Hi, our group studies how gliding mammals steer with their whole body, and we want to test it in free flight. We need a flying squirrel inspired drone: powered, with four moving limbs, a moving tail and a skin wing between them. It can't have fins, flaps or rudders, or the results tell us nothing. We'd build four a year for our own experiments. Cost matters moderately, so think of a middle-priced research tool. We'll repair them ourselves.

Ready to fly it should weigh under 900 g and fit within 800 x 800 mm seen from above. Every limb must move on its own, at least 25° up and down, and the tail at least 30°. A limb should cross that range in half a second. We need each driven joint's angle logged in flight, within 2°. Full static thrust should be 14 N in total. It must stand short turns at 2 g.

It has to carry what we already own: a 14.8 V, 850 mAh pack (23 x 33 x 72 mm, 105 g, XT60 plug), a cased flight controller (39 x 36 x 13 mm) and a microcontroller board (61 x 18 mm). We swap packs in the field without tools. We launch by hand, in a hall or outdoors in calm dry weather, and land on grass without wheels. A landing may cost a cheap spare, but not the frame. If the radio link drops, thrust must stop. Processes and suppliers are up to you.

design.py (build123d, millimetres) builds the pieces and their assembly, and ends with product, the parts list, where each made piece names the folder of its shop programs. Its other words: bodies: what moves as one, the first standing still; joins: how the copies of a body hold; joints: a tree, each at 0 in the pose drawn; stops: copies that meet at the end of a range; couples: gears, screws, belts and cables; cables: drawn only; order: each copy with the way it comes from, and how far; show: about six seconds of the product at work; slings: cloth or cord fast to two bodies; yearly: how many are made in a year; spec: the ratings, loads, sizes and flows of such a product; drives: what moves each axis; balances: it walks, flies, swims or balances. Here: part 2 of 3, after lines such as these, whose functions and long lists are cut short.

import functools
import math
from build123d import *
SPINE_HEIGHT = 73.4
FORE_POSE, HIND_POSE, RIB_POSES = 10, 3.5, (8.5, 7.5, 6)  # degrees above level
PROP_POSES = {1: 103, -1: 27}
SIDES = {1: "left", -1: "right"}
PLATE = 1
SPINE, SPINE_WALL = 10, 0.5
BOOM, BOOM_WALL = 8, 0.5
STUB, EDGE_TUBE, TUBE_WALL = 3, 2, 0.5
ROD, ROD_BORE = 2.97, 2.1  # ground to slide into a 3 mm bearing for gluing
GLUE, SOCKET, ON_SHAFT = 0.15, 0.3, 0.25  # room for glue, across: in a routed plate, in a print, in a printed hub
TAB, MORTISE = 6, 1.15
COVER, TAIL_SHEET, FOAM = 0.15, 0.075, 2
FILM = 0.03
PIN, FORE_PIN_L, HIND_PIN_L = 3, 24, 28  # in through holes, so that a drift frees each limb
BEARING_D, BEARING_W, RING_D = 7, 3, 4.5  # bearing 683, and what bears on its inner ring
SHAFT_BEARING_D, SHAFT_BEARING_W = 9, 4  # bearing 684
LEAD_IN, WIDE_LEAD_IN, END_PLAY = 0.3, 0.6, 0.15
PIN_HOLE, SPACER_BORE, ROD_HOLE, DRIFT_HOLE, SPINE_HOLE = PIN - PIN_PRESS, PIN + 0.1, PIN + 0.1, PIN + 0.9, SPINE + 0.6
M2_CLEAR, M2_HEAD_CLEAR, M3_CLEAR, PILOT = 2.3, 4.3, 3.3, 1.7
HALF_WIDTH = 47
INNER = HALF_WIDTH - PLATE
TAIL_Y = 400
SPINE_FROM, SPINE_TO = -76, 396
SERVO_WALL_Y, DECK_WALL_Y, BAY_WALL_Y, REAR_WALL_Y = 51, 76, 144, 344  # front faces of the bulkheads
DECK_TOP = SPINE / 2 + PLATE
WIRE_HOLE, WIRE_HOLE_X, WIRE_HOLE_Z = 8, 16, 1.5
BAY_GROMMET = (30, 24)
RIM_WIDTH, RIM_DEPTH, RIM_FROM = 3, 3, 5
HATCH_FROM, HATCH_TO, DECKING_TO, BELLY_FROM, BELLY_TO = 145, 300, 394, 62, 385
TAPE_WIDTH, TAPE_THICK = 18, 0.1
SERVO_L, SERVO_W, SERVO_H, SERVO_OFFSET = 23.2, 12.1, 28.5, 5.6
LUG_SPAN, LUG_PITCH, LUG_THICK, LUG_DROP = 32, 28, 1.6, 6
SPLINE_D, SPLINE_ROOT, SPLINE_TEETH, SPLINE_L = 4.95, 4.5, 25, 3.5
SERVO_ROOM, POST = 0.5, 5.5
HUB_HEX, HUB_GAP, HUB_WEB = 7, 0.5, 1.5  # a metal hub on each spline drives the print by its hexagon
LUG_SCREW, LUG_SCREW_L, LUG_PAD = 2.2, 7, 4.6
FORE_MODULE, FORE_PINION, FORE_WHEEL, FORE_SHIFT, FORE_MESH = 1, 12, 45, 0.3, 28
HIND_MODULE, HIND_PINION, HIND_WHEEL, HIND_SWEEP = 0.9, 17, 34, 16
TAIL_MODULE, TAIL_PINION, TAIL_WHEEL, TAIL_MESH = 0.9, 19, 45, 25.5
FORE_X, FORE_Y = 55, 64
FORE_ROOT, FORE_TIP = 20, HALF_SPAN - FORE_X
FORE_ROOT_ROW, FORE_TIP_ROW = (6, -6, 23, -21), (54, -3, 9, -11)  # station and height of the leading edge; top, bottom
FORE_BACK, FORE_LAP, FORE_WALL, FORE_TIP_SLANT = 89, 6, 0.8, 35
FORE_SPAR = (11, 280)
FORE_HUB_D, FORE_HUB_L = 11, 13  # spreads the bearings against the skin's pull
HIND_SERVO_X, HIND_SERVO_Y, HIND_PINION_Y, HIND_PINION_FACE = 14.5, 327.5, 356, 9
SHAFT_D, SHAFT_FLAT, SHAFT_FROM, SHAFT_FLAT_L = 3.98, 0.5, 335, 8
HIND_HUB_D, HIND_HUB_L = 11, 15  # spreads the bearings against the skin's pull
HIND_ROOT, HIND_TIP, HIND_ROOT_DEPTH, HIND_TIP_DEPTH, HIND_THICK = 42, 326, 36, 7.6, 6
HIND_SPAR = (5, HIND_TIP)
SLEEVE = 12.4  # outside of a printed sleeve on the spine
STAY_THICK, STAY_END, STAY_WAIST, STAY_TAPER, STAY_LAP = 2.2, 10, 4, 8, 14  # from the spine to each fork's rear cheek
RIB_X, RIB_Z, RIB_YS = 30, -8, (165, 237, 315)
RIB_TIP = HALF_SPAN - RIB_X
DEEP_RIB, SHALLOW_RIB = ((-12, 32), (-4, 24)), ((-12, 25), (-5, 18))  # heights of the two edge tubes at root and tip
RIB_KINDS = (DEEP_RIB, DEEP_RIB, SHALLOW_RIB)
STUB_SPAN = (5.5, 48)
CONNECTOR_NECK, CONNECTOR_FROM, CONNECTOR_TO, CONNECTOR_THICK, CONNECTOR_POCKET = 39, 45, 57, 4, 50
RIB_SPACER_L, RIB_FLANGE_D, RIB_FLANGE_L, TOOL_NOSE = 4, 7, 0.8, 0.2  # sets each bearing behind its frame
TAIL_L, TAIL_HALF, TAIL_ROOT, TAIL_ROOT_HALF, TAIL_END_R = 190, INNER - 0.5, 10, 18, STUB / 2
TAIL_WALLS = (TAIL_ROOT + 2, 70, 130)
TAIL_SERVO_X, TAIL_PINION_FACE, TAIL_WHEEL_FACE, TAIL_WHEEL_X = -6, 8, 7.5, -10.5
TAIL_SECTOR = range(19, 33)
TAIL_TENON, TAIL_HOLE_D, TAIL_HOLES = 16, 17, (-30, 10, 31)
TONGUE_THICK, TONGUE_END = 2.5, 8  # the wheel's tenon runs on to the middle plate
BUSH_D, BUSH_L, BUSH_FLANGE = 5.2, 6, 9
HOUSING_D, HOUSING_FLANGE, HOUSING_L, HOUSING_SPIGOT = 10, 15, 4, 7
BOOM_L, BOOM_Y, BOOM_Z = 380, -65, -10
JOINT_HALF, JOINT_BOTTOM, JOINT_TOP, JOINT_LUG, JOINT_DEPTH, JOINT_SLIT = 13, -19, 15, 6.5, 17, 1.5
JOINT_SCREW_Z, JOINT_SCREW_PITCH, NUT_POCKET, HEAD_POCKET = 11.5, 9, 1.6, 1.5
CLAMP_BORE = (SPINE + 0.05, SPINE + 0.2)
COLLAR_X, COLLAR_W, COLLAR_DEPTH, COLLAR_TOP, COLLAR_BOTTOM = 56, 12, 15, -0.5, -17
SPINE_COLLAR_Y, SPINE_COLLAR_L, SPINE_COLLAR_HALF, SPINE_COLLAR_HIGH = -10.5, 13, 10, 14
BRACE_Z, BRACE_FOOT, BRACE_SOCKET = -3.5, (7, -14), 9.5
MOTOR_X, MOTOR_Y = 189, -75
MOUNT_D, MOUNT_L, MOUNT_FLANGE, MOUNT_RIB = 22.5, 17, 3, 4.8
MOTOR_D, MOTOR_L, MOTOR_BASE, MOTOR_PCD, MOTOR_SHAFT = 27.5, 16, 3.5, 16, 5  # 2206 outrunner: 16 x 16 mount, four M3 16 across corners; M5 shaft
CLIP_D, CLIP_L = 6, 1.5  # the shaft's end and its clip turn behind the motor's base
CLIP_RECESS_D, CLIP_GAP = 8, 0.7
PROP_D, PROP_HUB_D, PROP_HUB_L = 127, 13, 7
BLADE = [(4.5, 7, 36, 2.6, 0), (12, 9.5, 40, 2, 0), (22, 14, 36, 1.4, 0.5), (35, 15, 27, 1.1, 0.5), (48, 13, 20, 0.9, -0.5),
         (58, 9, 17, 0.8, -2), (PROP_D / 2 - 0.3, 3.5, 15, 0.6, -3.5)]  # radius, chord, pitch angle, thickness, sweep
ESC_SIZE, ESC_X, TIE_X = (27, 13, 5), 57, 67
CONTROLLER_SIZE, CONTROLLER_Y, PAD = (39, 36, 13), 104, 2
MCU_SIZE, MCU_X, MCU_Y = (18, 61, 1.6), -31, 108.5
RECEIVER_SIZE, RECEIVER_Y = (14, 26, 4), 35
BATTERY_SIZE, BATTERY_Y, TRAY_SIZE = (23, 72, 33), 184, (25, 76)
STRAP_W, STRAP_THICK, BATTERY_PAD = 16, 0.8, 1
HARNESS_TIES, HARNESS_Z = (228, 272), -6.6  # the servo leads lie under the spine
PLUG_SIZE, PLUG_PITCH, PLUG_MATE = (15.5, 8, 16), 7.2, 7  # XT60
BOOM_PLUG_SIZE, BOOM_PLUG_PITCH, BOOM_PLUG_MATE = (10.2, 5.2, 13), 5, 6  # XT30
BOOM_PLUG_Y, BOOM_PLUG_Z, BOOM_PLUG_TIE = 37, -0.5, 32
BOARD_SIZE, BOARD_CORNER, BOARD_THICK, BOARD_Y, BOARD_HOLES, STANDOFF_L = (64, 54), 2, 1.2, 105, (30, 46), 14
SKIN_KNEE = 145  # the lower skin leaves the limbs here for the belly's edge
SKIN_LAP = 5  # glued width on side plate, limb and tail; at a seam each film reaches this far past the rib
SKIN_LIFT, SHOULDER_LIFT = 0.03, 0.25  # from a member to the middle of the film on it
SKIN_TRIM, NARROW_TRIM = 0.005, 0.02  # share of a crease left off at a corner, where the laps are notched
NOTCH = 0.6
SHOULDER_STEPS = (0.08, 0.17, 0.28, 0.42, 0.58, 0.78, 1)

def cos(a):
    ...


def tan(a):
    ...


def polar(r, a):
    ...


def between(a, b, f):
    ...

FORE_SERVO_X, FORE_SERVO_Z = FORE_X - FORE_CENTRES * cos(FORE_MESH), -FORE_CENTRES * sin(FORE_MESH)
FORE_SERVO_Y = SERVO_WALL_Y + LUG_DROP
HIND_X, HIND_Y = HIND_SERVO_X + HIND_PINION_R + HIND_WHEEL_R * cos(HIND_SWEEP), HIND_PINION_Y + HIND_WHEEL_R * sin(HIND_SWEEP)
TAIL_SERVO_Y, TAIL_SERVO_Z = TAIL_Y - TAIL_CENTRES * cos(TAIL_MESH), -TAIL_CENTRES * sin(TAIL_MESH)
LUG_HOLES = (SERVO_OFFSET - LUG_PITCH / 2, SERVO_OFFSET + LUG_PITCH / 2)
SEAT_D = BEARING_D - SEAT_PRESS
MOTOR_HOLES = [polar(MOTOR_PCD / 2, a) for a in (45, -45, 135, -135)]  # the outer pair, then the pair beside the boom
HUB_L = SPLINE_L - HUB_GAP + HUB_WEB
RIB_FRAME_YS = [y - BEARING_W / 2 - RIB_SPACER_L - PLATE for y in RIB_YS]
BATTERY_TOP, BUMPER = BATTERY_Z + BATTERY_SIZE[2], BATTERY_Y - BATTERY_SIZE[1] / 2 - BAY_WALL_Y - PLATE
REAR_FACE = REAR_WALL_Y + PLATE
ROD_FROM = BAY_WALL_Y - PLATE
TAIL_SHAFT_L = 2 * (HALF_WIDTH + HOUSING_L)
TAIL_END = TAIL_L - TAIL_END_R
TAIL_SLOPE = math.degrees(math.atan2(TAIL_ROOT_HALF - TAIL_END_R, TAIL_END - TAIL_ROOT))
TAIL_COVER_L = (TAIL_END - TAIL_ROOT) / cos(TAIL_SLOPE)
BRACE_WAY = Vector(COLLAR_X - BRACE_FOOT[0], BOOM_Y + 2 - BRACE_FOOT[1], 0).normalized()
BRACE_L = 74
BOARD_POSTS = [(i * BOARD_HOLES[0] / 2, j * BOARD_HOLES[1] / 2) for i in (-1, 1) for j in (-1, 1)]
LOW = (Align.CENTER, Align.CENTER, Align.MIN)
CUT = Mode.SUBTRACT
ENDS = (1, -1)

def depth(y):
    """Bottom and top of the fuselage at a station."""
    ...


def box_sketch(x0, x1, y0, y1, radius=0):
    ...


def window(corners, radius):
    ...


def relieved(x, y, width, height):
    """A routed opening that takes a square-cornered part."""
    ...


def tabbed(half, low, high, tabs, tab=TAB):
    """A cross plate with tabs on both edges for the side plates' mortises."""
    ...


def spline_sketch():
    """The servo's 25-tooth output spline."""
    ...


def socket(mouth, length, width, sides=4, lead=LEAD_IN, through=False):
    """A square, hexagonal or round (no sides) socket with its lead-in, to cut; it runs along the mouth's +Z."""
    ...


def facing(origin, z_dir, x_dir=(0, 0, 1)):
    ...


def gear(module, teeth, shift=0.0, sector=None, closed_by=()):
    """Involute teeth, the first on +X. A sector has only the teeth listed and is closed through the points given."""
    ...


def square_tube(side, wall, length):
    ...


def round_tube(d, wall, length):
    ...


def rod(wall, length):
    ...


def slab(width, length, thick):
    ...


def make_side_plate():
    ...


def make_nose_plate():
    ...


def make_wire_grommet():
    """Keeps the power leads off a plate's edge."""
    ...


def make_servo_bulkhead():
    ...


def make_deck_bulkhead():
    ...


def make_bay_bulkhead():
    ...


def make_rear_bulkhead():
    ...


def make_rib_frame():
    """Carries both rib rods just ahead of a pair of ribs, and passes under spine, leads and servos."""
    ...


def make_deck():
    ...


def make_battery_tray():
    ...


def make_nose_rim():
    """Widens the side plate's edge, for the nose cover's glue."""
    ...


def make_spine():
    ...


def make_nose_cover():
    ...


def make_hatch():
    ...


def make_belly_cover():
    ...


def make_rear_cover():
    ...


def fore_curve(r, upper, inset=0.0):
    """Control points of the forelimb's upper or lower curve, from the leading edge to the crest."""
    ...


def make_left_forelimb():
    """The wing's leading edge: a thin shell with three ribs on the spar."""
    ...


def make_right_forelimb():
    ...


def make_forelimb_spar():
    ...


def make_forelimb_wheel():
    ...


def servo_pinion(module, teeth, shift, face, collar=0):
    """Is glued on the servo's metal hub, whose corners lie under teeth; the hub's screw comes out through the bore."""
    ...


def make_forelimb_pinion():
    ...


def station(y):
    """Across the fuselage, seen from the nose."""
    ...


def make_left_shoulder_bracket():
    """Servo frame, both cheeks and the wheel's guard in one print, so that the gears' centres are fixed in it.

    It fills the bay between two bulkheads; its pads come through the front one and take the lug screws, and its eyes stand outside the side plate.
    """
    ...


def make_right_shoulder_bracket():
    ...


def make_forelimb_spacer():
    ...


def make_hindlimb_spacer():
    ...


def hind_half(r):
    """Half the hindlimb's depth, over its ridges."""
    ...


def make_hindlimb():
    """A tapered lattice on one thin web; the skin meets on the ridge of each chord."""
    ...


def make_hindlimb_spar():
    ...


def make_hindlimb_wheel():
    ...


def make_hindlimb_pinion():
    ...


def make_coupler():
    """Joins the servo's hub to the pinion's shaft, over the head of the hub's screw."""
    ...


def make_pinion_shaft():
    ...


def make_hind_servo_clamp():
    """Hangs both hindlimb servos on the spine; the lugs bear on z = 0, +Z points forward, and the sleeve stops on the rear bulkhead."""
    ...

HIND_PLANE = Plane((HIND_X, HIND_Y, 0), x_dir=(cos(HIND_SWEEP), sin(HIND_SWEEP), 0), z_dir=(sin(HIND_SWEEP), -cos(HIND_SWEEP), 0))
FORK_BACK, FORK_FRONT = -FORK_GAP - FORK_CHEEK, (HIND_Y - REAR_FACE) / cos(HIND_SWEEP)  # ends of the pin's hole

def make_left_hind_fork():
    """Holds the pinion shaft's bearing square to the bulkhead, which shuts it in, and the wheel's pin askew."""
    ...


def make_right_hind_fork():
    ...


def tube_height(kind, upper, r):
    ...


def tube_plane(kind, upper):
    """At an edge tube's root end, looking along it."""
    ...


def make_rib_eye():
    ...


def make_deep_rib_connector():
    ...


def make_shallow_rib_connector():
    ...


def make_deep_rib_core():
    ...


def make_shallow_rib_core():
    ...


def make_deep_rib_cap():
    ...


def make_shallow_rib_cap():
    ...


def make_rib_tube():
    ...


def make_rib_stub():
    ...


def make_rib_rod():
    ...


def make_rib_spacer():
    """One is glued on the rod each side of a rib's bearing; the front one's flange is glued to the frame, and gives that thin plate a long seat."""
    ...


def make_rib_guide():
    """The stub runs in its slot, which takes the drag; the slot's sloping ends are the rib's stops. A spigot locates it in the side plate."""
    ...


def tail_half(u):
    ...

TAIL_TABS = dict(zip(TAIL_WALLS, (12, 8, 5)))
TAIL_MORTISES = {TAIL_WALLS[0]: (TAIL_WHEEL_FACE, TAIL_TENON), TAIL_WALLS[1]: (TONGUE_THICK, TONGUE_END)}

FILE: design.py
def make_tail_side():
    with BuildPart() as p:
        with BuildSketch():
            with BuildLine():
                lug = polar(6, 125)
                ThreePointArc(lug, (-6, 0), (lug[0], -lug[1]))
                for way in (1, -1):
                    Polyline((lug[0], way * lug[1]), (TAIL_ROOT, way * TAIL_ROOT_HALF), (TAIL_END, way * TAIL_END_R))
                ThreePointArc((TAIL_END, TAIL_END_R), (TAIL_L, 0), (TAIL_END, -TAIL_END_R))
            make_face()
            Circle((BUSH_D + SOCKET) / 2, mode=CUT)
            for u, tab in TAIL_TABS.items():
                with Locations((u + PLATE / 2, 0)):
                    SlotCenterToCenter(tab, MORTISE, rotation=90, mode=CUT)
            for a, b in ((18, 66), (75, 126)):
                add(window([(a, 4 - tail_half(a)), (b, 4 - tail_half(b)), (b, tail_half(b) - 4), (a, tail_half(a) - 4)], 3), mode=CUT)
        extrude(amount=PLATE)
    return p.part


def tail_wall(u):
    h = tail_half(u + PLATE)
    with BuildPart() as p:
        with BuildSketch():
            add(tabbed(TAIL_HALF - PLATE, -h, h, (0,), TAIL_TABS[u]))
            if u in TAIL_MORTISES:  # the wheel bends this plate, so it has round holes only
                add(relieved(TAIL_WHEEL_X, 0, *[size + SOCKET for size in TAIL_MORTISES[u]]), mode=CUT)
                with Locations(*[(x, 0) for x in TAIL_HOLES]):
                    Circle(TAIL_HOLE_D / 2, mode=CUT)
            else:
                for s in SIDES:
                    add(box_sketch(s * 2, s * 40, 3.5 - h, h - 3.5, 2), mode=CUT)
        extrude(amount=PLATE)
    return p.part


def make_tail_front_plate():
    return tail_wall(TAIL_WALLS[0])


def make_tail_middle_plate():
    return tail_wall(TAIL_WALLS[1])


def make_tail_rear_plate():
    return tail_wall(TAIL_WALLS[2])


def make_tail_edge():
    return round_tube(STUB, TUBE_WALL, 2 * (TAIL_HALF - PLATE))


def make_tail_cover():
    return slab(2 * TAIL_HALF, TAIL_COVER_L, TAIL_SHEET)


def make_tail_shaft():
    return rod(0, TAIL_SHAFT_L)


def make_shaft_bush():
    """Gives a thin plate a long seat on the tail shaft."""
    with BuildPart() as p:
        with BuildSketch(Plane.XZ):
            bore, r = (ROD + ON_SHAFT) / 2, BUSH_D / 2
            Polygon((bore, LEAD_IN - PLATE), (bore + LEAD_IN, -PLATE), (r, -PLATE), (r, 0), (BUSH_FLANGE / 2, 0), (BUSH_FLANGE / 2, 1), (r, 2.5), (r, BUSH_L),
                    (bore + LEAD_IN, BUSH_L), (bore, BUSH_L - LEAD_IN), align=None)
        revolve(axis=Axis.Z)
    return p.part


def make_tail_wheel():
    """A sector that turns the tail by a tenon in its front plate and a tongue in its middle plate."""
    foot, middle, t = *TAIL_WALLS[:2], TAIL_TENON / 2
    outline = [(foot, -12), (foot, -t), (foot + 2, -t), (foot + 2, t), (foot, t), (foot, 10)]
    tongue = [(foot + 2, t), (middle - PLATE, TONGUE_END / 2), (middle + 2, TONGUE_END / 2)]
    with BuildPart() as p:
        extrude(gear(TAIL_MODULE, TAIL_WHEEL, 0, TAIL_SECTOR, outline), TAIL_WHEEL_FACE / 2, both=True)
        with BuildSketch():
            Polygon(*[(u, -z) for u, z in tongue], *tongue[::-1], align=None)
        extrude(amount=TONGUE_THICK / 2, both=True)
        chamfer(p.edges().group_by(Axis.X)[-1], WIDE_LEAD_IN)
        add(socket(Plane.XY.offset(-TAIL_WHEEL_FACE / 2), TAIL_WHEEL_FACE, ROD + ON_SHAFT, 0, WIDE_LEAD_IN, True), mode=CUT)
        with BuildSketch():
            SlotArc(CenterArc((0, 0), 11, 168, 84, mode=Mode.PRIVATE), 9.5)
        extrude(amount=TAIL_WHEEL_FACE, both=True, mode=CUT)
    return p.part


def make_tail_pinion():
    return servo_pinion(TAIL_MODULE, TAIL_PINION, 0, TAIL_PINION_FACE)


def servo_post(y, way):
    """Hangs under a sleeve on the spine and takes one of the tail servo's lug screws."""
    with BuildSketch(Plane.YZ.offset(TAIL_SERVO_X + LUG_DROP)) as s:
        add(box_sketch(y - way * (LUG_PITCH - SERVO_L - SERVO_ROOM) / 2, y + way * 3, TAIL_SERVO_Z - 3.5, -SPINE / 2 - 0.5))
        with Locations((y, TAIL_SERVO_Z)):
            Circle(PILOT / 2, mode=CUT)
    return s.sketch


def make_tail_servo_clamp():
    """Its two stays are glued on the hind forks' rear cheeks, and keep the hindlimbs' wheels in mesh against the skin's pull."""
    y, cheek = TAIL_SERVO_Y + LUG_HOLES[0], HIND_PLANE.offset(FORK_BACK)
    root = (SPINE / 2 - cheek.origin.X) / cos(HIND_SWEEP)
    stay = [(root, STAY_END / 2), (root + STAY_TAPER, STAY_WAIST / 2), (-STAY_TAPER, STAY_WAIST / 2), (0, STAY_END / 2)]
    with BuildPart() as p:
        with BuildSketch(cheek):
            Polygon(*[(u, -z) for u, z in stay], *stay[::-1], align=None)
            with Locations(((STAY_LAP - STAY_END) / 2, 0)):
                SlotOverall(STAY_LAP, STAY_END)
            Circle(DRIFT_HOLE / 2, mode=CUT)  # lets the hindlimb's pin through
        extrude(amount=-STAY_THICK)
        mirror(about=Plane.YZ)
        with BuildSketch(station(y - 3)):
            Rectangle(SLEEVE, SLEEVE)
        extrude(amount=-13)
        add(socket(facing((0, y - 3, 0), (0, 1, 0)), 13, SPINE + SOCKET), mode=CUT)
        extrude(servo_post(y, -1), -POST)
    return p.part


def make_tail_block():
    """Caps the spine and steadies the tail shaft beside its wheel."""
    seat, floor = 10.8, 1.2
    with BuildPart() as p:
        with BuildSketch(station(SPINE_TO + floor)):
            Rectangle(SLEEVE, SLEEVE)
        extrude(amount=seat + floor)
        with BuildSketch(Plane.YZ):
            add(box_sketch(SPINE_TO, TAIL_Y, -4, 4))
            with Locations((TAIL_Y, 0)):
                Circle(4)
        extrude(amount=SLEEVE / 2, both=True)
        add(socket(facing((-SLEEVE / 2, TAIL_Y, 0), (1, 0, 0)), SLEEVE, ROD + SOCKET, 0, through=True), mode=CUT)
        extrude(servo_post(TAIL_SERVO_Y + LUG_HOLES[1], 1), -POST)
        add(socket(facing((0, SPINE_TO - seat, 0), (0, 1, 0)), seat, SPINE + SOCKET), mode=CUT)
    return p.part


def make_tail_housing():
    with BuildPart() as p:
        with BuildSketch(Plane.XZ):
            r, stop = SEAT_D / 2, HOUSING_L - BEARING_W
            Polygon((r - 0.9, -PLATE), (HOUSING_SPIGOT / 2, -PLATE), (HOUSING_SPIGOT / 2, 0), (HOUSING_FLANGE / 2, 0), (HOUSING_FLANGE / 2, 1.2),
                    (HOUSING_D / 2, HOUSING_L), (r + LEAD_IN, HOUSING_L), (r, HOUSING_L - LEAD_IN), (r, stop), (r - 0.9, stop), align=None)
        revolve(axis=Axis.Z)
    return p.part


# ================================================================ boom
def brace_plane(s):
    """At a brace's foot beside the spine, looking along it."""
    return Plane((s * BRACE_FOOT[0], BRACE_FOOT[1], BRACE_Z), x_dir=(0, 0, 1), z_dir=(s * BRACE_WAY.X, BRACE_WAY.Y, 0))


def make_boom():
    return square_tube(BOOM, BOOM_WALL, BOOM_L)


def make_brace():
    return round_tube(STUB, TUBE_WALL, BRACE_L)


def make_boom_joint():
    """The boom is glued through its foot; two screws across the slit clamp it on the spine."""
    half = [(JOINT_HALF - 1, JOINT_BOTTOM), (JOINT_HALF - 1, 1), (JOINT_LUG + 1, 8), (JOINT_LUG, 8), (JOINT_LUG, JOINT_TOP)]
    screws = [(end * JOINT_SCREW_PITCH / 2, JOINT_SCREW_Z) for end in ENDS]
    with BuildPart() as p:
        with BuildSketch(Plane.XZ):
            Polygon(*half, *[(-x, z) for x, z in half[::-1]], align=None)
        extrude(amount=JOINT_DEPTH / 2, both=True)
        with BuildSketch(Plane.YZ):
            Polygon((-6.5, JOINT_BOTTOM), (6.5, JOINT_BOTTOM), (6.5, BOOM_Z), (JOINT_DEPTH / 2, -6.5), (JOINT_DEPTH / 2, JOINT_TOP),
                    (-JOINT_DEPTH / 2, JOINT_TOP), (-JOINT_DEPTH / 2, -6.5), (-6.5, BOOM_Z), align=None)
        extrude(amount=JOINT_HALF, both=True, mode=Mode.INTERSECT)
        with Locations((0, 0, (JOINT_BOTTOM - 3) / 2)):
            Box(2 * JOINT_HALF, 13, -3 - JOINT_BOTTOM)
        Box(CLAMP_BORE[0], JOINT_DEPTH, CLAMP_BORE[1], mode=CUT)
        for end in ENDS:
            with BuildSketch(facing((0, end * (JOINT_DEPTH / 2 - WIDE_LEAD_IN), 0), (0, end, 0), (1, 0, 0))):
                Rectangle(*CLAMP_BORE)
            extrude(amount=WIDE_LEAD_IN, taper=-45, mode=CUT)
        Box(JOINT_SLIT, JOINT_DEPTH, JOINT_TOP, align=LOW, mode=CUT)
        with BuildSketch(Plane.YZ):
            with Locations(*screws):
                Circle(M2_CLEAR / 2)
        extrude(amount=JOINT_LUG, both=True, mode=CUT)
        with BuildSketch(Plane.YZ.offset(NUT_POCKET - JOINT_LUG)):  # the nuts can't turn
            with Locations(*screws):
                RegularPolygon(2.05, 6, major_radius=False, rotation=90)
        extrude(amount=-NUT_POCKET, mode=CUT)
        with BuildSketch(Plane.YZ.offset(JOINT_LUG - HEAD_POCKET)):
            with Locations(*screws):
                Circle(M2_HEAD_CLEAR / 2)
        extrude(amount=HEAD_POCKET, mode=CUT)
        add(socket(facing((-JOINT_HALF, 0, BOOM_Z), (1, 0, 0)), 2 * JOINT_HALF, BOOM + SOCKET, through=True), mode=CUT)
    return p.part


@functools.cache
def make_left_boom_collar():
    """Takes a brace; the speed controller lies on its top."""
    with BuildPart() as p:
        with BuildSketch(Plane.YZ.offset(COLLAR_X)):
            add(box_sketch(BOOM_Y - COLLAR_DEPTH / 2, BOOM_Y + COLLAR_DEPTH / 2, COLLAR_BOTTOM, COLLAR_TOP, 2))
        extrude(amount=COLLAR_W / 2, both=True)
        add(socket(facing((COLLAR_X - COLLAR_W / 2, BOOM_Y, BOOM_Z), (1, 0, 0)), COLLAR_W, BOOM + SOCKET, through=True), mode=CUT)
        with BuildSketch(brace_plane(1)):
            Circle((STUB + SOCKET) / 2)
        extrude(amount=2 * BRACE_L, mode=CUT)
    return p.part


def make_right_boom_collar():
    with BuildPart() as p:
        add(mirror(make_left_boom_collar(), Plane.YZ, mode=Mode.PRIVATE))
    return p.part


def make_spine_collar():
    """Takes both braces. A bolt through the spine holds it against the thrust; with that out and the joint slack, the whole boom slides off."""
    with BuildPart() as p:
        with BuildSketch(station(SPINE_COLLAR_Y)):
            RectangleRounded(2 * SPINE_COLLAR_HALF, SPINE_COLLAR_HIGH, 1.5)
        extrude(amount=SPINE_COLLAR_L / 2, both=True)
        with BuildSketch(*[brace_plane(s).offset(0.5) for s in SIDES]):
            Circle(STUB / 2 + 1.2)
        extrude(amount=BRACE_SOCKET - 0.5)
        for s in SIDES:
            add(socket(brace_plane(s).offset(BRACE_SOCKET).reverse(), BRACE_SOCKET, STUB + SOCKET, 0), mode=CUT)
        add(socket(station(SPINE_COLLAR_Y + SPINE_COLLAR_L / 2), SPINE_COLLAR_L, SPINE + SOCKET, lead=WIDE_LEAD_IN, through=True), mode=CUT)
        with Locations((0, SPINE_COLLAR_Y, SPINE_COLLAR_HIGH / 2)):
            Hole(M2_CLEAR / 2)
    return p.part


def make_motor_mount():
    """The motor stands on z = 0 and the boom comes in along -X. The screws beside the boom run right through, where a key reaches them."""
    boom_z = MOTOR_Y - BOOM_Y
    with BuildPart() as p:
        with BuildSketch():
            Circle(MOUNT_D / 2)
            with Locations(*MOTOR_HOLES):
                Circle(M3_CLEAR / 2, mode=CUT)
        extrude(amount=-MOUNT_L)
        with BuildSketch(Plane.XY.offset(-MOUNT_FLANGE)):  # room for the outer screws' heads
            for s in SIDES:
                add(box_sketch(MOUNT_RIB / 2, MOUNT_D, s * MOUNT_RIB / 2, s * MOUNT_D, 2))
        extrude(amount=-MOUNT_L, mode=CUT)
        add(socket(facing((-MOUNT_D / 2, 0, boom_z), (1, 0, 0)), MOUNT_D / 2 + BOOM_L / 2 - MOTOR_X, BOOM + SOCKET, lead=1.2), mode=CUT)  # the round face leaves 0.4 to 1.2 of the lead-in
        with Locations((MOTOR_HOLES[2][0], 0, boom_z)):
            Box(M3_CLEAR, 2 * MOTOR_HOLES[2][1], BOOM + SOCKET, mode=CUT)  # opens the holes that graze the socket
        Hole(CLIP_RECESS_D / 2, CLIP_L + CLIP_GAP)  # clears the shaft's clip
    return p.part


def make_power_board():
    with BuildPart() as p:
        with BuildSketch():
            RectangleRounded(*BOARD_SIZE, BOARD_CORNER)
            with Locations(*BOARD_POSTS):
                Circle(1.1, mode=CUT)
        extrude(amount=BOARD_THICK)
    return p.part


# ================================================================ frames of the moving members
def outward(s, pose, sweep=0):
    """X along a limb or rib of side s, Z up from it."""
    return Rot(0, 0, sweep if s > 0 else 180 - sweep) * Rot(0, -pose, 0)


def fore_frame(s):
    return Pos(s * FORE_X, FORE_Y, 0) * outward(s, FORE_POSE)


def hind_frame(s):
    return Pos(s * HIND_X, HIND_Y, 0) * outward(s, HIND_POSE, HIND_SWEEP)


def rib_frame(s, k):
    return Pos(s * RIB_X, RIB_YS[k], RIB_Z) * outward(s, RIB_POSES[k])


def spot(frame, *point):
    return (frame * Pos(*point)).position


# ================================================================ skin
# Each membrane is one flat piece of film, stretched between two rails. A rail runs from the fuselage's top edge out
# along a member, round its tip and back underneath to the belly's edge. Every glued edge has a lap: neighbours pass
# right over their rib and are glued to each other from side plate to side plate, the front one outside, so that each
# wing is one closed skin.
def skin_line(y, upper):
    """Where the skin leaves the side plate; its lap lies above."""
    bottom, top = depth(y)
    slope = top - depth(y - 1)[1]
    return Vector(HALF_WIDTH + SKIN_LIFT, y, top - (SKIN_LAP + 1) * math.hypot(1, slope) if upper else bottom + 0.2)


def rail(y, *member):
    return [skin_line(y, True), *member, skin_line(y, False)]


def overlaid(points):
    """A rail for the outer of two films."""
    ways = [(b - a).normalized() for a, b in zip(points, points[1:])]
    normals = [w.cross(Vector(0, 1, 0)).normalized() for w in ways]
    ends = [Vector(0, 0, FILM / n.Z) for n in (normals[0], normals[-1])]
    return [p + lift for p, lift in zip(points, [ends[0], *[mitre(m, n) * FILM for m, n in zip(normals, normals[1:])], ends[1]])]


def mitre(m, n):
    return (m + n) / (1 + m.dot(n))


def fore_point(r, upper, t=1.0, lift=SKIN_LIFT):
    a, b, c, d = (Vector(r, *point) for point in fore_curve(r, upper, -lift))
    return spot(fore_frame(1), *(a * (1 - t) ** 3 + b * (3 * t * (1 - t) ** 2) + c * (3 * t * t * (1 - t)) + d * t ** 3))


def fore_rail():
    top_tip = FORE_TIP - (FORE_TIP_ROW[2] - FORE_TIP_ROW[3] - 2) * tan(FORE_TIP_SLANT)
    return rail(FORE_BACK - FORE_LAP, fore_point(FORE_ROOT, True), fore_point(top_tip + 0.1, True),
                fore_point(FORE_TIP + 1.5, False), fore_point(SKIN_KNEE - FORE_X, False))


def rib_rail(k):
    lift = EDGE_TUBE / 2 + 2 * SKIN_LIFT
    on = lambda r, upper: spot(rib_frame(1, k), r, 0, tube_height(RIB_KINDS[k], upper, r) + (lift if upper else -lift))
    return rail(RIB_YS[k], on(CONNECTOR_TO + 12, True), on(RIB_TIP + 0.3, True), on(RIB_TIP + 0.3, False), on(SKIN_KNEE - RIB_X, False))


def hind_rail():
    on = lambda r, way: spot(hind_frame(1), r, 0, way * (hind_half(r) + SKIN_LIFT))
    return rail(round(HIND_Y + 3), on(HIND_ROOT, 1), on(HIND_TIP + 1.2, 1), on(HIND_TIP + 1.2, -1), on(SKIN_KNEE - HIND_X, -1))


def tail_rail():
    on = lambda u, way: Vector(TAIL_HALF + 2 * SKIN_LIFT, TAIL_Y + u, way * (tail_half(u) + TAIL_SHEET + SKIN_LIFT))
    return rail(TAIL_Y, on(TAIL_ROOT + 2, 1), on(TAIL_L + 0.2, 1), on(TAIL_L + 0.2, -1), on(TAIL_ROOT + 2, -1))


def shoulder_rails(outboard=0):
    """Round the nose: one rail on the side plate, one on the forelimb."""
    nose, back, body, limb = SKIN_LAP + 0.5, FORE_BACK - FORE_LAP, [], []
    for upper, t in [*((True, t) for t in SHOULDER_STEPS[::-1]), (True, 0), *((False, t) for t in SHOULDER_STEPS)]:
        r = between(FORE_ROOT + 1, FORE_ROOT if upper else SKIN_KNEE - FORE_X, t)
        limb.append(fore_point(r + outboard, upper, t, SHOULDER_LIFT))
        on_plate = skin_line(between(nose, back, t ** 1.5), upper) + Vector(0, 0, 2 * FILM if upper else -FILM)
        body.append(on_plate if t else Vector(on_plate.X, nose, 0))
    return body, limb


MEMBRANES = ("shoulder membrane", "membrane one", "membrane two", "membrane three", "membrane four", "membrane five")


@functools.cache
def rails(k):
    """The two edges of the left membrane k, and the sections in which one flat strip joins them; elsewhere two triangles do."""
    if k == 0:
        return *shoulder_rails(), ()
    front, back = [fore_rail(), rib_rail(0), rib_rail(1), rib_rail(2), hind_rail(), tail_rail()][k - 1:k + 1]
    if k < len(MEMBRANES) - 1:
        back = overlaid(back)
    if k <= len(RIB_YS):
        return front, back, ()
    edge = Plane(front[2], z_dir=(front[3] - front[2]).cross(back[2] - front[2]))  # beside the hindlimb the skin's edge is narrow
    back[3] = Axis(back[3], back[4] - back[3]).intersect(edge)
    return front, back, (2,)


def creases(k):
    """The lines across a membrane, as places on its front and back rail; the film is flat between them."""
    front, _, strips = rails(k)
    lines = [(0, 0)]
    for i in range(len(front) - 1):
        lines += [] if i in strips else [(i + 1, i) if i < len(front) / 2 - 1 else (i, i + 1)]
        lines.append((i + 1, i + 1))
    return lines


def far_corner(k, end, i):
    """The corner opposite section i of a membrane's front (end 0) or back rail (end 1)."""
    return next(rails(k)[1 - end][line[1 - end]] for line in creases(k) if line[end] == i + 1)


def lap_target(k, end, i):
    """A point ahead in the face on which a rail's section is lapped; None where the edge is free or lapped by its neighbour."""
    a, b = rails(k)[end][i:i + 2]
    ahead, middle, on_member = 20 * SKIN_LAP, (a + b) / 2, 0 < i < len(rails(k)[end]) - 2
    if k == 0 and end == 0:
        return middle + (b - a).cross(Vector(1 if i < len(SHOULDER_STEPS) else -1, 0, 0)).normalized() * ahead
    if k == 0:
        along = sum(shoulder_rails(SKIN_LAP)[1][i:i + 2], Vector()) / 2 - middle
        return middle + (b - a).cross(along).cross(b - a).normalized() * ahead if (b - a).length > SKIN_LAP else None
    if (k, end) == (1, 0):
        return middle + Vector(0, -ahead, 0) if on_member else None
    if (k, end) == (len(MEMBRANES) - 1, 1):
        return middle + Vector(-ahead, 0, 0) if on_member and i != 2 else None
    neighbour = k + 2 * end - 1
    return far_corner(neighbour, 1 - end, i) + a - rails(neighbour)[1 - end][i]


def lap(a, b, target, width=SKIN_LAP, slant=1):
    """The flap on the edge a to b. It lies inside the triangle to the target, with both ends cut back."""
    length, along = (b - a).length, (b - a).normalized()
    foot = (target - a).dot(along)
    out = target - a - along * foot
    cuts = [max(run * width / out.length, min(slant * width, length / 4)) for run in (foot, length - foot)]
    return [b, a, a + along * cuts[0] + out.normalized() * width, b - along * cuts[1] + out.normalized() * width]


@functools.cache
def facets(k, s):
    """The flat faces of a membrane's middle surface, laps included, all with their corners the same way round."""
    front, back, _ = rails(k)
    trim = lambda a, b: NARROW_TRIM if k == 0 or (k == len(MEMBRANES) - 1 and (a - b).length < TAIL_L) else SKIN_TRIM
    places = creases(k)
    lines = [(between(a, b, trim(a, b)), between(b, a, trim(a, b))) for a, b in ((front[i], back[j]) for i, j in places)]
    faces, laps = [], []
    for n in range(len(lines) - 1):
        corners = []
        for end, (here, there) in enumerate(((n, n + 1), (n + 1, n))):
            first, last, necks = lines[here][end], lines[there][end], []
            target = places[n][end] != places[n + 1][end] and lap_target(k, end, places[n][end])
            if target:
                a, b = (rails(k)[end][places[m][end]] for m in (here, there))
                along = (b - a).normalized()
                necks = [a + along * (max((first - a).dot(along), 0) + NOTCH), b + along * (min((last - b).dot(along), 0) - NOTCH)]
                laps.append(lap(*necks, target))
            corners += [first, *necks, last]
        faces.append(corners)
    for upper, (a, b) in ((True, lines[0][::-1]), (False, lines[-1])):
        if k:  # on the side plate; the lower lap keeps clear of the rib guides
            laps.append(lap(a, b, (a + b) / 2 + Vector(0, 0, 100 * SKIN_LAP), slant=0 if upper else 2))
        else:  # over membrane one
            laps.append(lap(a, b, far_corner(1, 0, 0 if upper else len(rails(1)[0]) - 2), 2 * SKIN_LAP))
    return [[Vector(s * p.X, p.Y, p.Z) for p in corners] for corners in faces + laps]


def edges_of(corners):
    return [(tuple(a), tuple(b)) for a, b in zip(corners, corners[1:] + corners[:1])]


def normal_of(corners):
    return sum((Vector(a).cross(Vector(b)) for a, b in edges_of(corners)), Vector()).normalized()


def membrane(k, s):
    """The film: both sides of each facet, mitred at the creases, and its cut edge."""
    normals = {}
    for corners in facets(k, s):
        for p in corners:
            normals.setdefault(tuple(p), []).append(normal_of(corners))
    skin = lambda p, way: Vector(p) + mitre(normals[tuple(p)][0], normals[tuple(p)][-1]) * (way * FILM / 2)
    edges = [edge for corners in facets(k, s) for edge in edges_of(corners)]
    outlines = [[skin(p, way) for p in corners] for corners in facets(k, s) for way in (1, -1)]
    for a, b in edges:
        if (b, a) not in edges:
            outlines += [(skin(a, 1), skin(b, 1), skin(b, -1)), (skin(a, 1), skin(b, -1), skin(a, -1))]
    with BuildPart() as p:
        add(Solid(Shell([Face(Wire.make_polygon(corners)) for corners in outlines])).fix(), clean=False)
    return p.part


def make_left_shoulder_membrane():
    return membrane(0, 1)


def make_left_membrane_one():
    return membrane(1, 1)


def make_left_membrane_two():
    return membrane(2, 1)


def make_left_membrane_three():
    return membrane(3, 1)


def make_left_membrane_four():
    return membrane(4, 1)


def make_left_membrane_five():
    return membrane(5, 1)


def make_right_shoulder_membrane():
    return membrane(0, -1)


def make_right_membrane_one():
    return membrane(1, -1)


def make_right_membrane_two():
    return membrane(2, -1)


def make_right_membrane_three():
    return membrane(3, -1)


def make_right_membrane_four():
    return membrane(4, -1)


def make_right_membrane_five():
    return membrane(5, -1)

# ================================================================ bought parts
def make_servo_case():
    """The output's axis is Z, and the case's top is z = 0."""
    with BuildPart() as p:
        with BuildSketch():
            with Locations((SERVO_OFFSET, 0)):
                RectangleRounded(SERVO_L, SERVO_W, 1)
        extrude(amount=-SERVO_H)
        with BuildSketch(Plane.XY.offset(-LUG_DROP)):
            with Locations((SERVO_OFFSET, 0)):
                RectangleRounded(LUG_SPAN, SERVO_W - 0.4, 2)
            with Locations(*[(x, 0) for x in LUG_HOLES]):
                Circle(M2_CLEAR / 2, mode=CUT)
        extrude(amount=-LUG_THICK)
        Hole(3.05, 6)
    return p.part


def make_servo_output():
    with BuildPart() as p:
        extrude(spline_sketch(), SPLINE_L)
        with BuildSketch():
            Circle(3)
        extrude(amount=-5.9)
        with Locations((0, 0, SPLINE_L)):
            Hole(1, 5)
    return p.part


def make_servo_hub():
    with BuildPart() as p:
        with BuildSketch():
            RegularPolygon(HUB_HEX / 2, 6, major_radius=False)
        extrude(amount=HUB_L)
        extrude(spline_sketch(), HUB_L - HUB_WEB, mode=CUT)
        Hole(M2_CLEAR / 2)
    return p.part


def make_motor_stator():
    with BuildPart() as p:
        Cylinder(MOTOR_D / 2, MOTOR_BASE, align=LOW)
        Cylinder(5, MOTOR_L - 3.5, align=LOW)
        with BuildSketch(Plane.XY.offset(MOTOR_BASE + 1.5)):
            with PolarLocations(7.8, 12):
                Rectangle(6.2, 2.4)
            with PolarLocations(8.6, 12):
                RectangleRounded(3.6, 3.4, 0.6)
        extrude(amount=7.5)
        with Locations(*MOTOR_HOLES):
            Cylinder(1.5, MOTOR_BASE, align=LOW, mode=CUT)
        Hole(2.05)
    return p.part


def make_motor_bell():
    with BuildPart() as p:
        with BuildSketch(Plane.XZ):
            r, skirt = MOTOR_D / 2, MOTOR_BASE + 0.6
            Polygon((0, -CLIP_L), (CLIP_D / 2, -CLIP_L), (CLIP_D / 2, -0.1), (2, -0.1), (2, MOTOR_L - 3.4), (4, MOTOR_L - 3.4), (4, MOTOR_L - 2), (r - 2.4, MOTOR_L - 2.8),
                    (r - 2.4, skirt), (r, skirt), (r, MOTOR_L - 2.5), (r - 2, MOTOR_L - 1), (5, MOTOR_L), (MOTOR_SHAFT / 2, MOTOR_L),
                    (MOTOR_SHAFT / 2, MOTOR_L + 14), (0, MOTOR_L + 14), align=None)
        revolve(axis=Axis.Z)
        with BuildSketch(Plane.XY.offset(MOTOR_L - 3)):
            with PolarLocations(8.5, 6):
                Ellipse(2.5, 3.2)
        extrude(amount=4, mode=CUT)
    return p.part


def propeller(hand):
    with BuildPart() as blade:
        for r, chord, pitch, thick, sweep in BLADE:
            with BuildSketch(Plane.YZ.offset(r) * Pos(hand * sweep, PROP_HUB_L / 2 + min(r / 20, 1)) * Rot(0, 0, hand * pitch)):
                with BuildLine():
                    ThreePointArc((chord / 2, 0), (0, 0.7 * thick), (-chord / 2, 0))
                    ThreePointArc((-chord / 2, 0), (0, -0.3 * thick), (chord / 2, 0))
                make_face()
        loft()
    with BuildPart() as p:
        Cylinder(PROP_HUB_D / 2, PROP_HUB_L, align=LOW)
        with PolarLocations(0, 3):
            add(blade.part)
        Hole(MOTOR_SHAFT / 2 + 0.05)
    return p.part


def make_left_propeller():
    return propeller(1)


def make_right_propeller():
    return propeller(-1)


def make_speed_controller():
    with BuildPart() as p:
        with BuildSketch():
            RectangleRounded(*ESC_SIZE[:2], 1)
        extrude(amount=ESC_SIZE[2])
        fillet(p.edges().group_by(Axis.Z)[-1], 0.9)
    return p.part


def band(corners, thick, width):
    """A strap, tie or tape wound round the corners given, along X."""
    with BuildPart() as p:
        with BuildSketch(Plane.YZ):
            Polygon(*corners, align=None)
            offset(amount=thick)
            Polygon(*corners, align=None, mode=CUT)
        extrude(amount=width / 2, both=True)
    return p.part


def both_sides(half):
    return [*half, *[(-y, z) for y, z in half[::-1]]]


def make_cable_tie():
    w = ESC_SIZE[1] / 2
    return band(both_sides([(BOOM / 2, BOOM_Z - BOOM / 2), (w, COLLAR_TOP), (w, COLLAR_TOP + ESC_SIZE[2])]), 1, 2.5)


def make_wire_tape():
    return band(both_sides([(BOOM / 2, -BOOM / 2), (BOOM / 2, BOOM / 2), (3, BOOM / 2 + 2)]), 0.4, TAPE_WIDTH)


def make_harness_tie():
    return band(both_sides([(SPINE / 2 - 0.6, HARNESS_Z - 1.3), (SPINE / 2, -SPINE / 2), (SPINE / 2, SPINE / 2)]), 1, 2.5)


def make_plug_tie():
    w, h = SPINE / 2 + BOOM_PLUG_SIZE[1], BOOM_PLUG_SIZE[0] / 2
    return band(both_sides([(w, BOOM_PLUG_Z - h), (w, BOOM_PLUG_Z + h), (RECEIVER_SIZE[0] / 2, SPINE / 2 + RECEIVER_SIZE[2])]), 1, 2.5)


def make_battery_strap():
    """Goes round spine and pack, and keeps the harness's loose plug on top of the pack."""
    w = TRAY_SIZE[0] / 2
    half = [(SPINE / 2, -SPINE / 2), (w, SPINE / 2), (w, DECK_TOP), (BATTERY_SIZE[0] / 2, BATTERY_TOP), (PLUG_SIZE[0] / 2, BATTERY_TOP + PLUG_SIZE[1])]
    return band(both_sides(half), STRAP_THICK, STRAP_W)


def make_hatch_tape():
    return slab(2 * HALF_WIDTH, TAPE_WIDTH, TAPE_THICK)


def make_battery():
    with BuildPart() as p:
        Box(*BATTERY_SIZE, align=LOW)
        fillet(p.edges().filter_by(Axis.Z), 3)
    return p.part


def shrouded_half(size, mate):
    with BuildPart() as p:
        Box(*size, align=LOW)
        with Locations((0, 0, size[2] - mate)):
            Box(size[0] - 2, size[1] - 2, mate, align=LOW, mode=CUT)
    return p.part


def inner_half(size, mate):
    with BuildPart() as p:
        Box(size[0] - 2, size[1] - 2, mate, align=LOW)
        with Locations((0, 0, mate)):
            Box(*size[:2], size[2] - mate, align=LOW)
    return p.part


def make_harness_plug():
    return shrouded_half(PLUG_SIZE, PLUG_MATE)


def make_battery_plug():
    return inner_half(PLUG_SIZE, PLUG_MATE)


def make_boom_plug():
    return shrouded_half(BOOM_PLUG_SIZE, BOOM_PLUG_MATE)


def make_boom_socket():
    return inner_half(BOOM_PLUG_SIZE, BOOM_PLUG_MATE)


def make_flight_controller():
    w, l, h = CONTROLLER_SIZE
    with BuildPart() as p:
        with BuildSketch():
            RectangleRounded(w, l, 2)
        extrude(amount=h)
        chamfer(p.edges().group_by(Axis.Z)[-1], 0.8)
        with Locations((0, 4 - l / 2, h), (6 - w / 2, 3, h)):
            Hole(2, 0.8)  # lamp and button
        with Locations((0, l / 2, h / 2), (0, -l / 2, h / 2)):
            Box(26, 2, 4.5, mode=CUT)  # sockets
    return p.part


def make_microcontroller():
    w, l, h = MCU_SIZE
    with BuildPart() as p:
        Box(w, l, h, align=LOW)
        for y, size in ((2.5 - l / 2, (7.5, 5, 2.6)), (-2, (12, 12, 1.2)), (-18, (4, 4, 0.9)), (l / 2 - 6, (12, 12, 1.6))):  # USB, chips, card slot
            with Locations((0, y, h)):
                Box(*size, align=LOW)
    return p.part


def make_receiver():
    with BuildPart() as p:
        Box(*RECEIVER_SIZE, align=LOW)
        with Locations((0, 4 - RECEIVER_SIZE[1] / 2, RECEIVER_SIZE[2])):
            Box(4, 4, 5, align=LOW)  # ceramic aerial
    return p.part


def make_controller_pad():
    return slab(CONTROLLER_SIZE[0] - 6, CONTROLLER_SIZE[1] - 6, PAD)


def make_microcontroller_pad():
    return slab(MCU_SIZE[0] - 2, MCU_SIZE[1] - 14, PAD)


def make_standoff():
    with BuildPart() as p:
        with BuildSketch():
            RegularPolygon(2, 6, major_radius=False)
            Circle(1, mode=CUT)
        extrude(amount=STANDOFF_L)
    return p.part


def make_inner_ring():
    return round_tube(4.3, 0.65, BEARING_W)


def make_outer_ring():
    return round_tube(BEARING_D, 1.2, BEARING_W)


def make_shaft_inner_ring():
    return round_tube(5.6, 0.8, SHAFT_BEARING_W)


def make_shaft_outer_ring():
    return round_tube(SHAFT_BEARING_D, 1.5, SHAFT_BEARING_W)


def dowel(length):
    with BuildPart() as p:
        Cylinder(PIN / 2, length, align=LOW)
        chamfer(p.edges().filter_by(GeomType.CIRCLE), 0.3)
    return p.part


def screw(d, length, head_d, head_h, key):
    with BuildPart() as p:
        Cylinder(head_d / 2, head_h, align=LOW)
        fillet(p.edges().group_by(Axis.Z)[-1], head_h / 10)
        with BuildSketch():
            Circle(d / 2)
        extrude(amount=-length)
        chamfer(p.edges().group_by(Axis.Z)[0], 0.12 * d)
        with BuildSketch(Plane.XY.offset(head_h)):
            RegularPolygon(key / 2, 6, major_radius=False)
        extrude(amount=-0.55 * head_h, mode=CUT)
    return p.part


def nut(d, across, height, collar=0):
    with BuildPart() as p:
        with BuildSketch():
            RegularPolygon(across / 2, 6, major_radius=False)
        extrude(amount=height)
        if collar:
            with Locations((0, 0, height)):
                Cone(0.47 * across, 0.4 * across, collar, align=LOW)
        Hole(d / 2)
    return p.part


# ================================================================ places
AIR = Pos(0, 0, SPINE_HEIGHT)
UPRIGHT = Rot(90, 0, 0)  # a flat piece stands across the fuselage, its thickness forward
ALONG_X, ALONG_Y = Rot(0, 90, 0), Rot(-90, 0, 0)
FLIP = Rot(0, 180, 0)
RIBS = [(s, k) for s in SIDES for k in range(len(RIB_YS))]
DEEP_RIBS, SHALLOW_RIBS = ([(s, k) for s, k in RIBS if RIB_KINDS[k] is kind] for kind in (DEEP_RIB, SHALLOW_RIB))


def frame(origin, x_dir, z_dir):
    return Location(Plane(origin, x_dir=x_dir, z_dir=z_dir))


def across(y):
    return Pos(0, y + PLATE, 0) * UPRIGHT


def lengthwise(x, y=0):
    return frame((x, y, 0), (0, 1, 0), (1, 0, 0))


def on_side(s, y, z):
    """On the outer face of a side plate, Z outward."""
    return frame((s * HALF_WIDTH, y, z), (0, s, 0), (s, 0, 0))


def on_top(y, lift=0):
    """On the aerofoil's straight upper stretch at a station, Z outward."""
    slope = depth(y + 0.5)[1] - depth(y - 0.5)[1]
    return frame((0, y, depth(y)[1]), (1, 0, 0), (0, -slope, 1)) * Pos(0, 0, lift)


def meshed(line, pose, wheel, pinion):
    """Where a pinion's first tooth points, when its wheel's first tooth points to pose; line leads from pinion to wheel."""
    return line + (line + 180 - pose) * wheel / pinion + 180 / pinion


SERVOS = [*[frame((s * FORE_SERVO_X, FORE_SERVO_Y, FORE_SERVO_Z), (0, 0, 1), (0, 1, 0)) for s in SIDES],
          *[frame((s * HIND_SERVO_X, HIND_SERVO_Y, 0), (0, 0, 1), (0, 1, 0)) for s in SIDES],
          frame((TAIL_SERVO_X, TAIL_SERVO_Y, TAIL_SERVO_Z), (0, 1, 0), (-1, 0, 0))]
TURNS = [*[s * (90 - meshed(FORE_MESH, FORE_POSE, FORE_WHEEL, FORE_PINION)) for s in SIDES],
         *[s * (90 - meshed(0, HIND_POSE, HIND_WHEEL, HIND_PINION)) for s in SIDES],
         -meshed(TAIL_MESH, 0, TAIL_WHEEL, TAIL_PINION)]
OUTPUTS = [servo * Rot(0, 0, turn) for servo, turn in zip(SERVOS, TURNS)]
FORE_WHEELS = [fore_frame(s) * UPRIGHT for s in SIDES]
HIND_WHEELS = [hind_frame(s) * Rot(90 * s, 0, 0) for s in SIDES]
RIB_EYES = [rib_frame(s, k) * UPRIGHT for s, k in RIBS]
HOUSINGS = [on_side(s, TAIL_Y, 0) for s in SIDES]
BEARINGS = [*[wheel * Pos(0, 0, z) for wheels, hub in ((FORE_WHEELS, FORE_HUB_L), (HIND_WHEELS, HIND_HUB_L))
              for wheel in wheels for z in (hub / 2 - BEARING_W, -hub / 2)],
            *[eye * Pos(0, 0, -BEARING_W / 2) for eye in RIB_EYES], *[housing * Pos(0, 0, HOUSING_L - BEARING_W) for housing in HOUSINGS]]
BUSHES = [Pos(s * (TAIL_HALF - PLATE), TAIL_Y, 0) * Rot(0, -90 * s, 0) for s in SIDES]
RIB_SPACERS = [Pos(s * RIB_X, RIB_YS[k], RIB_Z) * turn * Pos(0, 0, -BEARING_W / 2 - RIB_SPACER_L) for s, k in RIBS for turn in (ALONG_Y, UPRIGHT)]
GROMMETS = [Pos(x, y + PLATE, z) * ALONG_Y for x, y, z in (*[(s * WIRE_HOLE_X, 0, WIRE_HOLE_Z) for s in SIDES], (BAY_GROMMET[0], BAY_WALL_Y, BAY_GROMMET[1]))]
CLAMP_YS = [BOOM_Y + end * JOINT_SCREW_PITCH / 2 for end in ENDS]
SHAFT_BEARINGS = [Pos(s * HIND_SERVO_X, REAR_FACE, 0) * ALONG_Y for s in SIDES]
MOTORS = [frame((s * MOTOR_X, MOTOR_Y, BOOM_Z), (s, 0, 0), (0, -1, 0)) for s in SIDES]
ROTORS = [motor * Rot(0, 0, PROP_POSES[s] + (0 if s > 0 else 180)) for motor, s in zip(MOTORS, SIDES)]
TAIL_COVERS = [Pos(0, TAIL_Y + (TAIL_ROOT + TAIL_END) / 2, 0) * turn * Pos(0, 0, (TAIL_ROOT_HALF + TAIL_END_R) / 2) * Rot(-TAIL_SLOPE, 0, 0) for turn in (Rot(), FLIP)]
PLUG = Pos(0, BATTERY_Y - PLUG_SIZE[2] / 2, BATTERY_TOP + PLUG_SIZE[1] / 2) * ALONG_Y
BOOM_PLUGS = [frame((s * (SPINE + BOOM_PLUG_SIZE[1]) / 2, BOOM_PLUG_Y - 2 * BOOM_PLUG_SIZE[2] + BOOM_PLUG_MATE, BOOM_PLUG_Z), (0, 0, 1), (0, 1, 0)) for s in SIDES]
MCU_PAD_Y = MCU_Y - 2


def copies(piece, places):
    return [AIR * place * piece for place in places]


if __name__ == "__main__":
    assembly = Compound(children=[
        AIR * Pos(0, SPINE_FROM, 0) * ALONG_Y * make_spine(),  # Spine-1
        *copies(make_side_plate(), [lengthwise(INNER), lengthwise(-HALF_WIDTH)]),  # Side plate
        AIR * across(0) * make_nose_plate(),  # Nose plate-1
        *copies(make_wire_grommet(), GROMMETS),  # Wire grommet
        AIR * across(SERVO_WALL_Y) * make_servo_bulkhead(),  # Servo bulkhead-1
        AIR * across(DECK_WALL_Y) * make_deck_bulkhead(),  # Deck bulkhead-1
        AIR * across(BAY_WALL_Y) * make_bay_bulkhead(),  # Bay bulkhead-1
        AIR * across(REAR_WALL_Y) * make_rear_bulkhead(),  # Rear bulkhead-1
        *copies(make_rib_frame(), [across(y) for y in RIB_FRAME_YS]),  # Rib frame
        AIR * Pos(0, 0, SPINE / 2) * make_deck(),  # Deck-1
        AIR * Pos(0, BATTERY_Y, SPINE / 2) * make_battery_tray(),  # Battery tray-1
        *copies(make_nose_rim(), [lengthwise(INNER - RIM_WIDTH), lengthwise(-INNER)]),  # Nose rim
        AIR * make_nose_cover(),  # Nose cover-1
        AIR * make_hatch(),  # Hatch-1
        AIR * on_top((HATCH_TO + DECKING_TO) / 2 + 1) * make_rear_cover(),  # Rear cover-1
        AIR * make_belly_cover(),  # Belly cover-1
        *copies(make_hatch_tape(), [on_top(y, COVER) for y in (HATCH_FROM, HATCH_TO)]),  # Hatch tape

        *copies(make_servo_case(), SERVOS),  # Servo case
        *copies(make_servo_output(), OUTPUTS),  # Servo output
        *copies(make_servo_hub(), [output * Pos(0, 0, HUB_GAP) for output in OUTPUTS]),  # Servo hub
        *copies(screw(LUG_SCREW, LUG_SCREW_L, 4, 1.6, 1.5), [servo * Pos(x, 0, -LUG_DROP - LUG_THICK) * FLIP for servo in SERVOS for x in LUG_HOLES]),  # Lug screw
        *copies(screw(2, 5, 3.8, 2, 1.5), [output * Pos(0, 0, HUB_GAP + HUB_L) for output in OUTPUTS]),  # Pinion screw
        *copies(make_inner_ring(), BEARINGS),  # Inner ring
        *copies(make_outer_ring(), BEARINGS),  # Outer ring
        *copies(make_forelimb_spacer(), [wheel * Pos(0, 0, BEARING_W - FORE_HUB_L / 2) for wheel in FORE_WHEELS]),  # Forelimb spacer
        *copies(make_hindlimb_spacer(), [wheel * Pos(0, 0, BEARING_W - HIND_HUB_L / 2) for wheel in HIND_WHEELS]),  # Hindlimb spacer

        AIR * make_left_shoulder_bracket(),  # Left shoulder bracket-1
        AIR * make_right_shoulder_bracket(),  # Right shoulder bracket-1
        *copies(make_forelimb_pinion(), [output * Pos(0, 0, HUB_GAP) for output in OUTPUTS[:2]]),  # Forelimb pinion
        *copies(dowel(FORE_PIN_L), [wheel * Pos(0, 0, -FORE_PIN_L / 2) for wheel in FORE_WHEELS]),  # Forelimb pin
        *copies(make_forelimb_wheel(), FORE_WHEELS),  # Forelimb wheel
        *copies(make_forelimb_spar(), [fore_frame(s) * Pos(FORE_SPAR[0], 0, 0) * ALONG_X for s in SIDES]),  # Forelimb spar
        AIR * fore_frame(1) * make_left_forelimb(),  # Left forelimb-1
        AIR * fore_frame(-1) * make_right_forelimb(),  # Right forelimb-1

        AIR * Pos(0, HIND_SERVO_Y - LUG_DROP, 0) * UPRIGHT * make_hind_servo_clamp(),  # Hind servo clamp-1
        *copies(make_coupler(), [output * Pos(0, 0, HUB_GAP) for output in OUTPUTS[2:4]]),  # Coupler
        *copies(make_pinion_shaft(), [output * Pos(0, 0, SHAFT_FROM - HIND_SERVO_Y) for output in OUTPUTS[2:4]]),  # Pinion shaft
        *copies(make_shaft_inner_ring(), SHAFT_BEARINGS),  # Shaft inner ring
        *copies(make_shaft_outer_ring(), SHAFT_BEARINGS),  # Shaft outer ring
        *copies(make_hindlimb_pinion(), [output * Pos(0, 0, HIND_PINION_Y - HIND_SERVO_Y) * Rot(180, 0, 0) for output in OUTPUTS[2:4]]),  # Hindlimb pinion
        AIR * make_left_hind_fork(),  # Left hind fork-1
        AIR * make_right_hind_fork(),  # Right hind fork-1
        *copies(dowel(HIND_PIN_L), [wheel * Pos(0, 0, FORK_BACK) for wheel in HIND_WHEELS]),  # Hindlimb pin
        *copies(make_hindlimb_wheel(), HIND_WHEELS),  # Hindlimb wheel
        *copies(make_hindlimb_spar(), [hind_frame(s) * Pos(HIND_SPAR[0], 0, 0) * ALONG_X for s in SIDES]),  # Hindlimb spar
        *copies(make_hindlimb(), [hind_frame(s) for s in SIDES]),  # Hindlimb

        *copies(make_rib_rod(), [Pos(s * RIB_X, ROD_FROM, RIB_Z) * ALONG_Y for s in SIDES]),  # Rib rod
        *copies(make_rib_spacer(), RIB_SPACERS),  # Rib spacer
        *copies(make_rib_guide(), [on_side(s, RIB_YS[k], RIB_Z) for s, k in RIBS]),  # Rib guide
        *copies(make_rib_eye(), RIB_EYES),  # Rib eye
        *copies(make_rib_stub(), [rib_frame(s, k) * Pos(STUB_SPAN[0], 0, 0) * ALONG_X for s, k in RIBS]),  # Rib stub
        *copies(make_rib_tube(), [rib_frame(s, k) * Location(tube_plane(RIB_KINDS[k], upper)) for s, k in RIBS for upper in (0, 1)]),  # Rib tube
        *copies(make_deep_rib_connector(), [rib_frame(s, k) for s, k in DEEP_RIBS]),  # Deep rib connector
        *copies(make_deep_rib_core(), [rib_frame(s, k) * Pos(0, FOAM / 2, 0) * UPRIGHT for s, k in DEEP_RIBS]),  # Deep rib core
        *copies(make_deep_rib_cap(), [rib_frame(s, k) for s, k in DEEP_RIBS]),  # Deep rib cap
        *copies(make_shallow_rib_connector(), [rib_frame(s, k) for s, k in SHALLOW_RIBS]),  # Shallow rib connector
        *copies(make_shallow_rib_core(), [rib_frame(s, k) * Pos(0, FOAM / 2, 0) * UPRIGHT for s, k in SHALLOW_RIBS]),  # Shallow rib core
        *copies(make_shallow_rib_cap(), [rib_frame(s, k) for s, k in SHALLOW_RIBS]),  # Shallow rib cap

        AIR * make_tail_servo_clamp(),  # Tail servo clamp-1
        AIR * make_tail_block(),  # Tail block-1
        AIR * OUTPUTS[4] * Pos(0, 0, HUB_GAP) * make_tail_pinion(),  # Tail pinion-1
        *copies(make_tail_housing(), HOUSINGS),  # Tail housing
        AIR * lengthwise(-TAIL_SHAFT_L / 2, TAIL_Y) * make_tail_shaft(),  # Tail shaft-1
        AIR * lengthwise(TAIL_WHEEL_X, TAIL_Y) * make_tail_wheel(),  # Tail wheel-1
        *copies(make_tail_side(), [lengthwise(TAIL_HALF - PLATE, TAIL_Y), lengthwise(-TAIL_HALF, TAIL_Y)]),  # Tail side
        *copies(make_shaft_bush(), BUSHES),  # Shaft bush
        AIR * across(TAIL_Y + TAIL_WALLS[0]) * make_tail_front_plate(),  # Tail front plate-1
        AIR * across(TAIL_Y + TAIL_WALLS[1]) * make_tail_middle_plate(),  # Tail middle plate-1
        AIR * across(TAIL_Y + TAIL_WALLS[2]) * make_tail_rear_plate(),  # Tail rear plate-1
        AIR * lengthwise(PLATE - TAIL_HALF, TAIL_Y + TAIL_END) * make_tail_edge(),  # Tail edge-1
        *copies(make_tail_cover(), TAIL_COVERS),  # Tail cover

        AIR * Pos(-BOOM_L / 2, BOOM_Y, BOOM_Z) * ALONG_X * make_boom(),  # Boom-1
        AIR * Pos(0, BOOM_Y, 0) * make_boom_joint(),  # Boom joint-1
        *copies(screw(2, 12, 3.8, 2, 1.5), [Pos(JOINT_LUG - HEAD_POCKET, y, JOINT_SCREW_Z) * ALONG_X for y in CLAMP_YS]),  # Clamp screw
        *copies(nut(2, 4, 1.6), [frame((NUT_POCKET - JOINT_LUG, y, JOINT_SCREW_Z), (0, 0, 1), (-1, 0, 0)) for y in CLAMP_YS]),  # Clamp nut
        AIR * make_left_boom_collar(),  # Left boom collar-1
        AIR * make_right_boom_collar(),  # Right boom collar-1
        AIR * make_spine_collar(),  # Spine collar-1
        AIR * Pos(0, SPINE_COLLAR_Y, SPINE_COLLAR_HIGH / 2) * screw(2, 16, 3.8, 2, 1.5),  # Collar screw-1
        AIR * Pos(0, SPINE_COLLAR_Y, -SPINE_COLLAR_HIGH / 2) * FLIP * nut(2, 4, 1.6),  # Collar nut-1
        *copies(make_brace(), [Location(brace_plane(s)) for s in SIDES]),  # Brace
        *copies(make_motor_mount(), MOTORS),  # Motor mount
        *copies(make_motor_stator(), MOTORS),  # Motor stator
        *copies(make_motor_bell(), ROTORS),  # Motor bell
        *copies(screw(3, 6, 5.5, 3, 2.5), [motor * Pos(x, y, -MOUNT_FLANGE) * FLIP for motor in MOTORS for x, y in MOTOR_HOLES[:2]]),  # Motor screw
        *copies(screw(3, 20, 5.5, 3, 2.5), [motor * Pos(x, y, -MOUNT_L) * FLIP for motor in MOTORS for x, y in MOTOR_HOLES[2:]]),  # Long motor screw
        AIR * ROTORS[0] * Pos(0, 0, MOTOR_L) * make_left_propeller(),  # Left propeller-1
        AIR * ROTORS[1] * Pos(0, 0, MOTOR_L) * make_right_propeller(),  # Right propeller-1
        *copies(nut(MOTOR_SHAFT, 8, 4.7, 1.5), [rotor * Pos(0, 0, MOTOR_L + PROP_HUB_L) for rotor in ROTORS]),  # Propeller nut
        *copies(make_speed_controller(), [Pos(s * ESC_X, BOOM_Y, COLLAR_TOP) for s in SIDES]),  # Speed controller
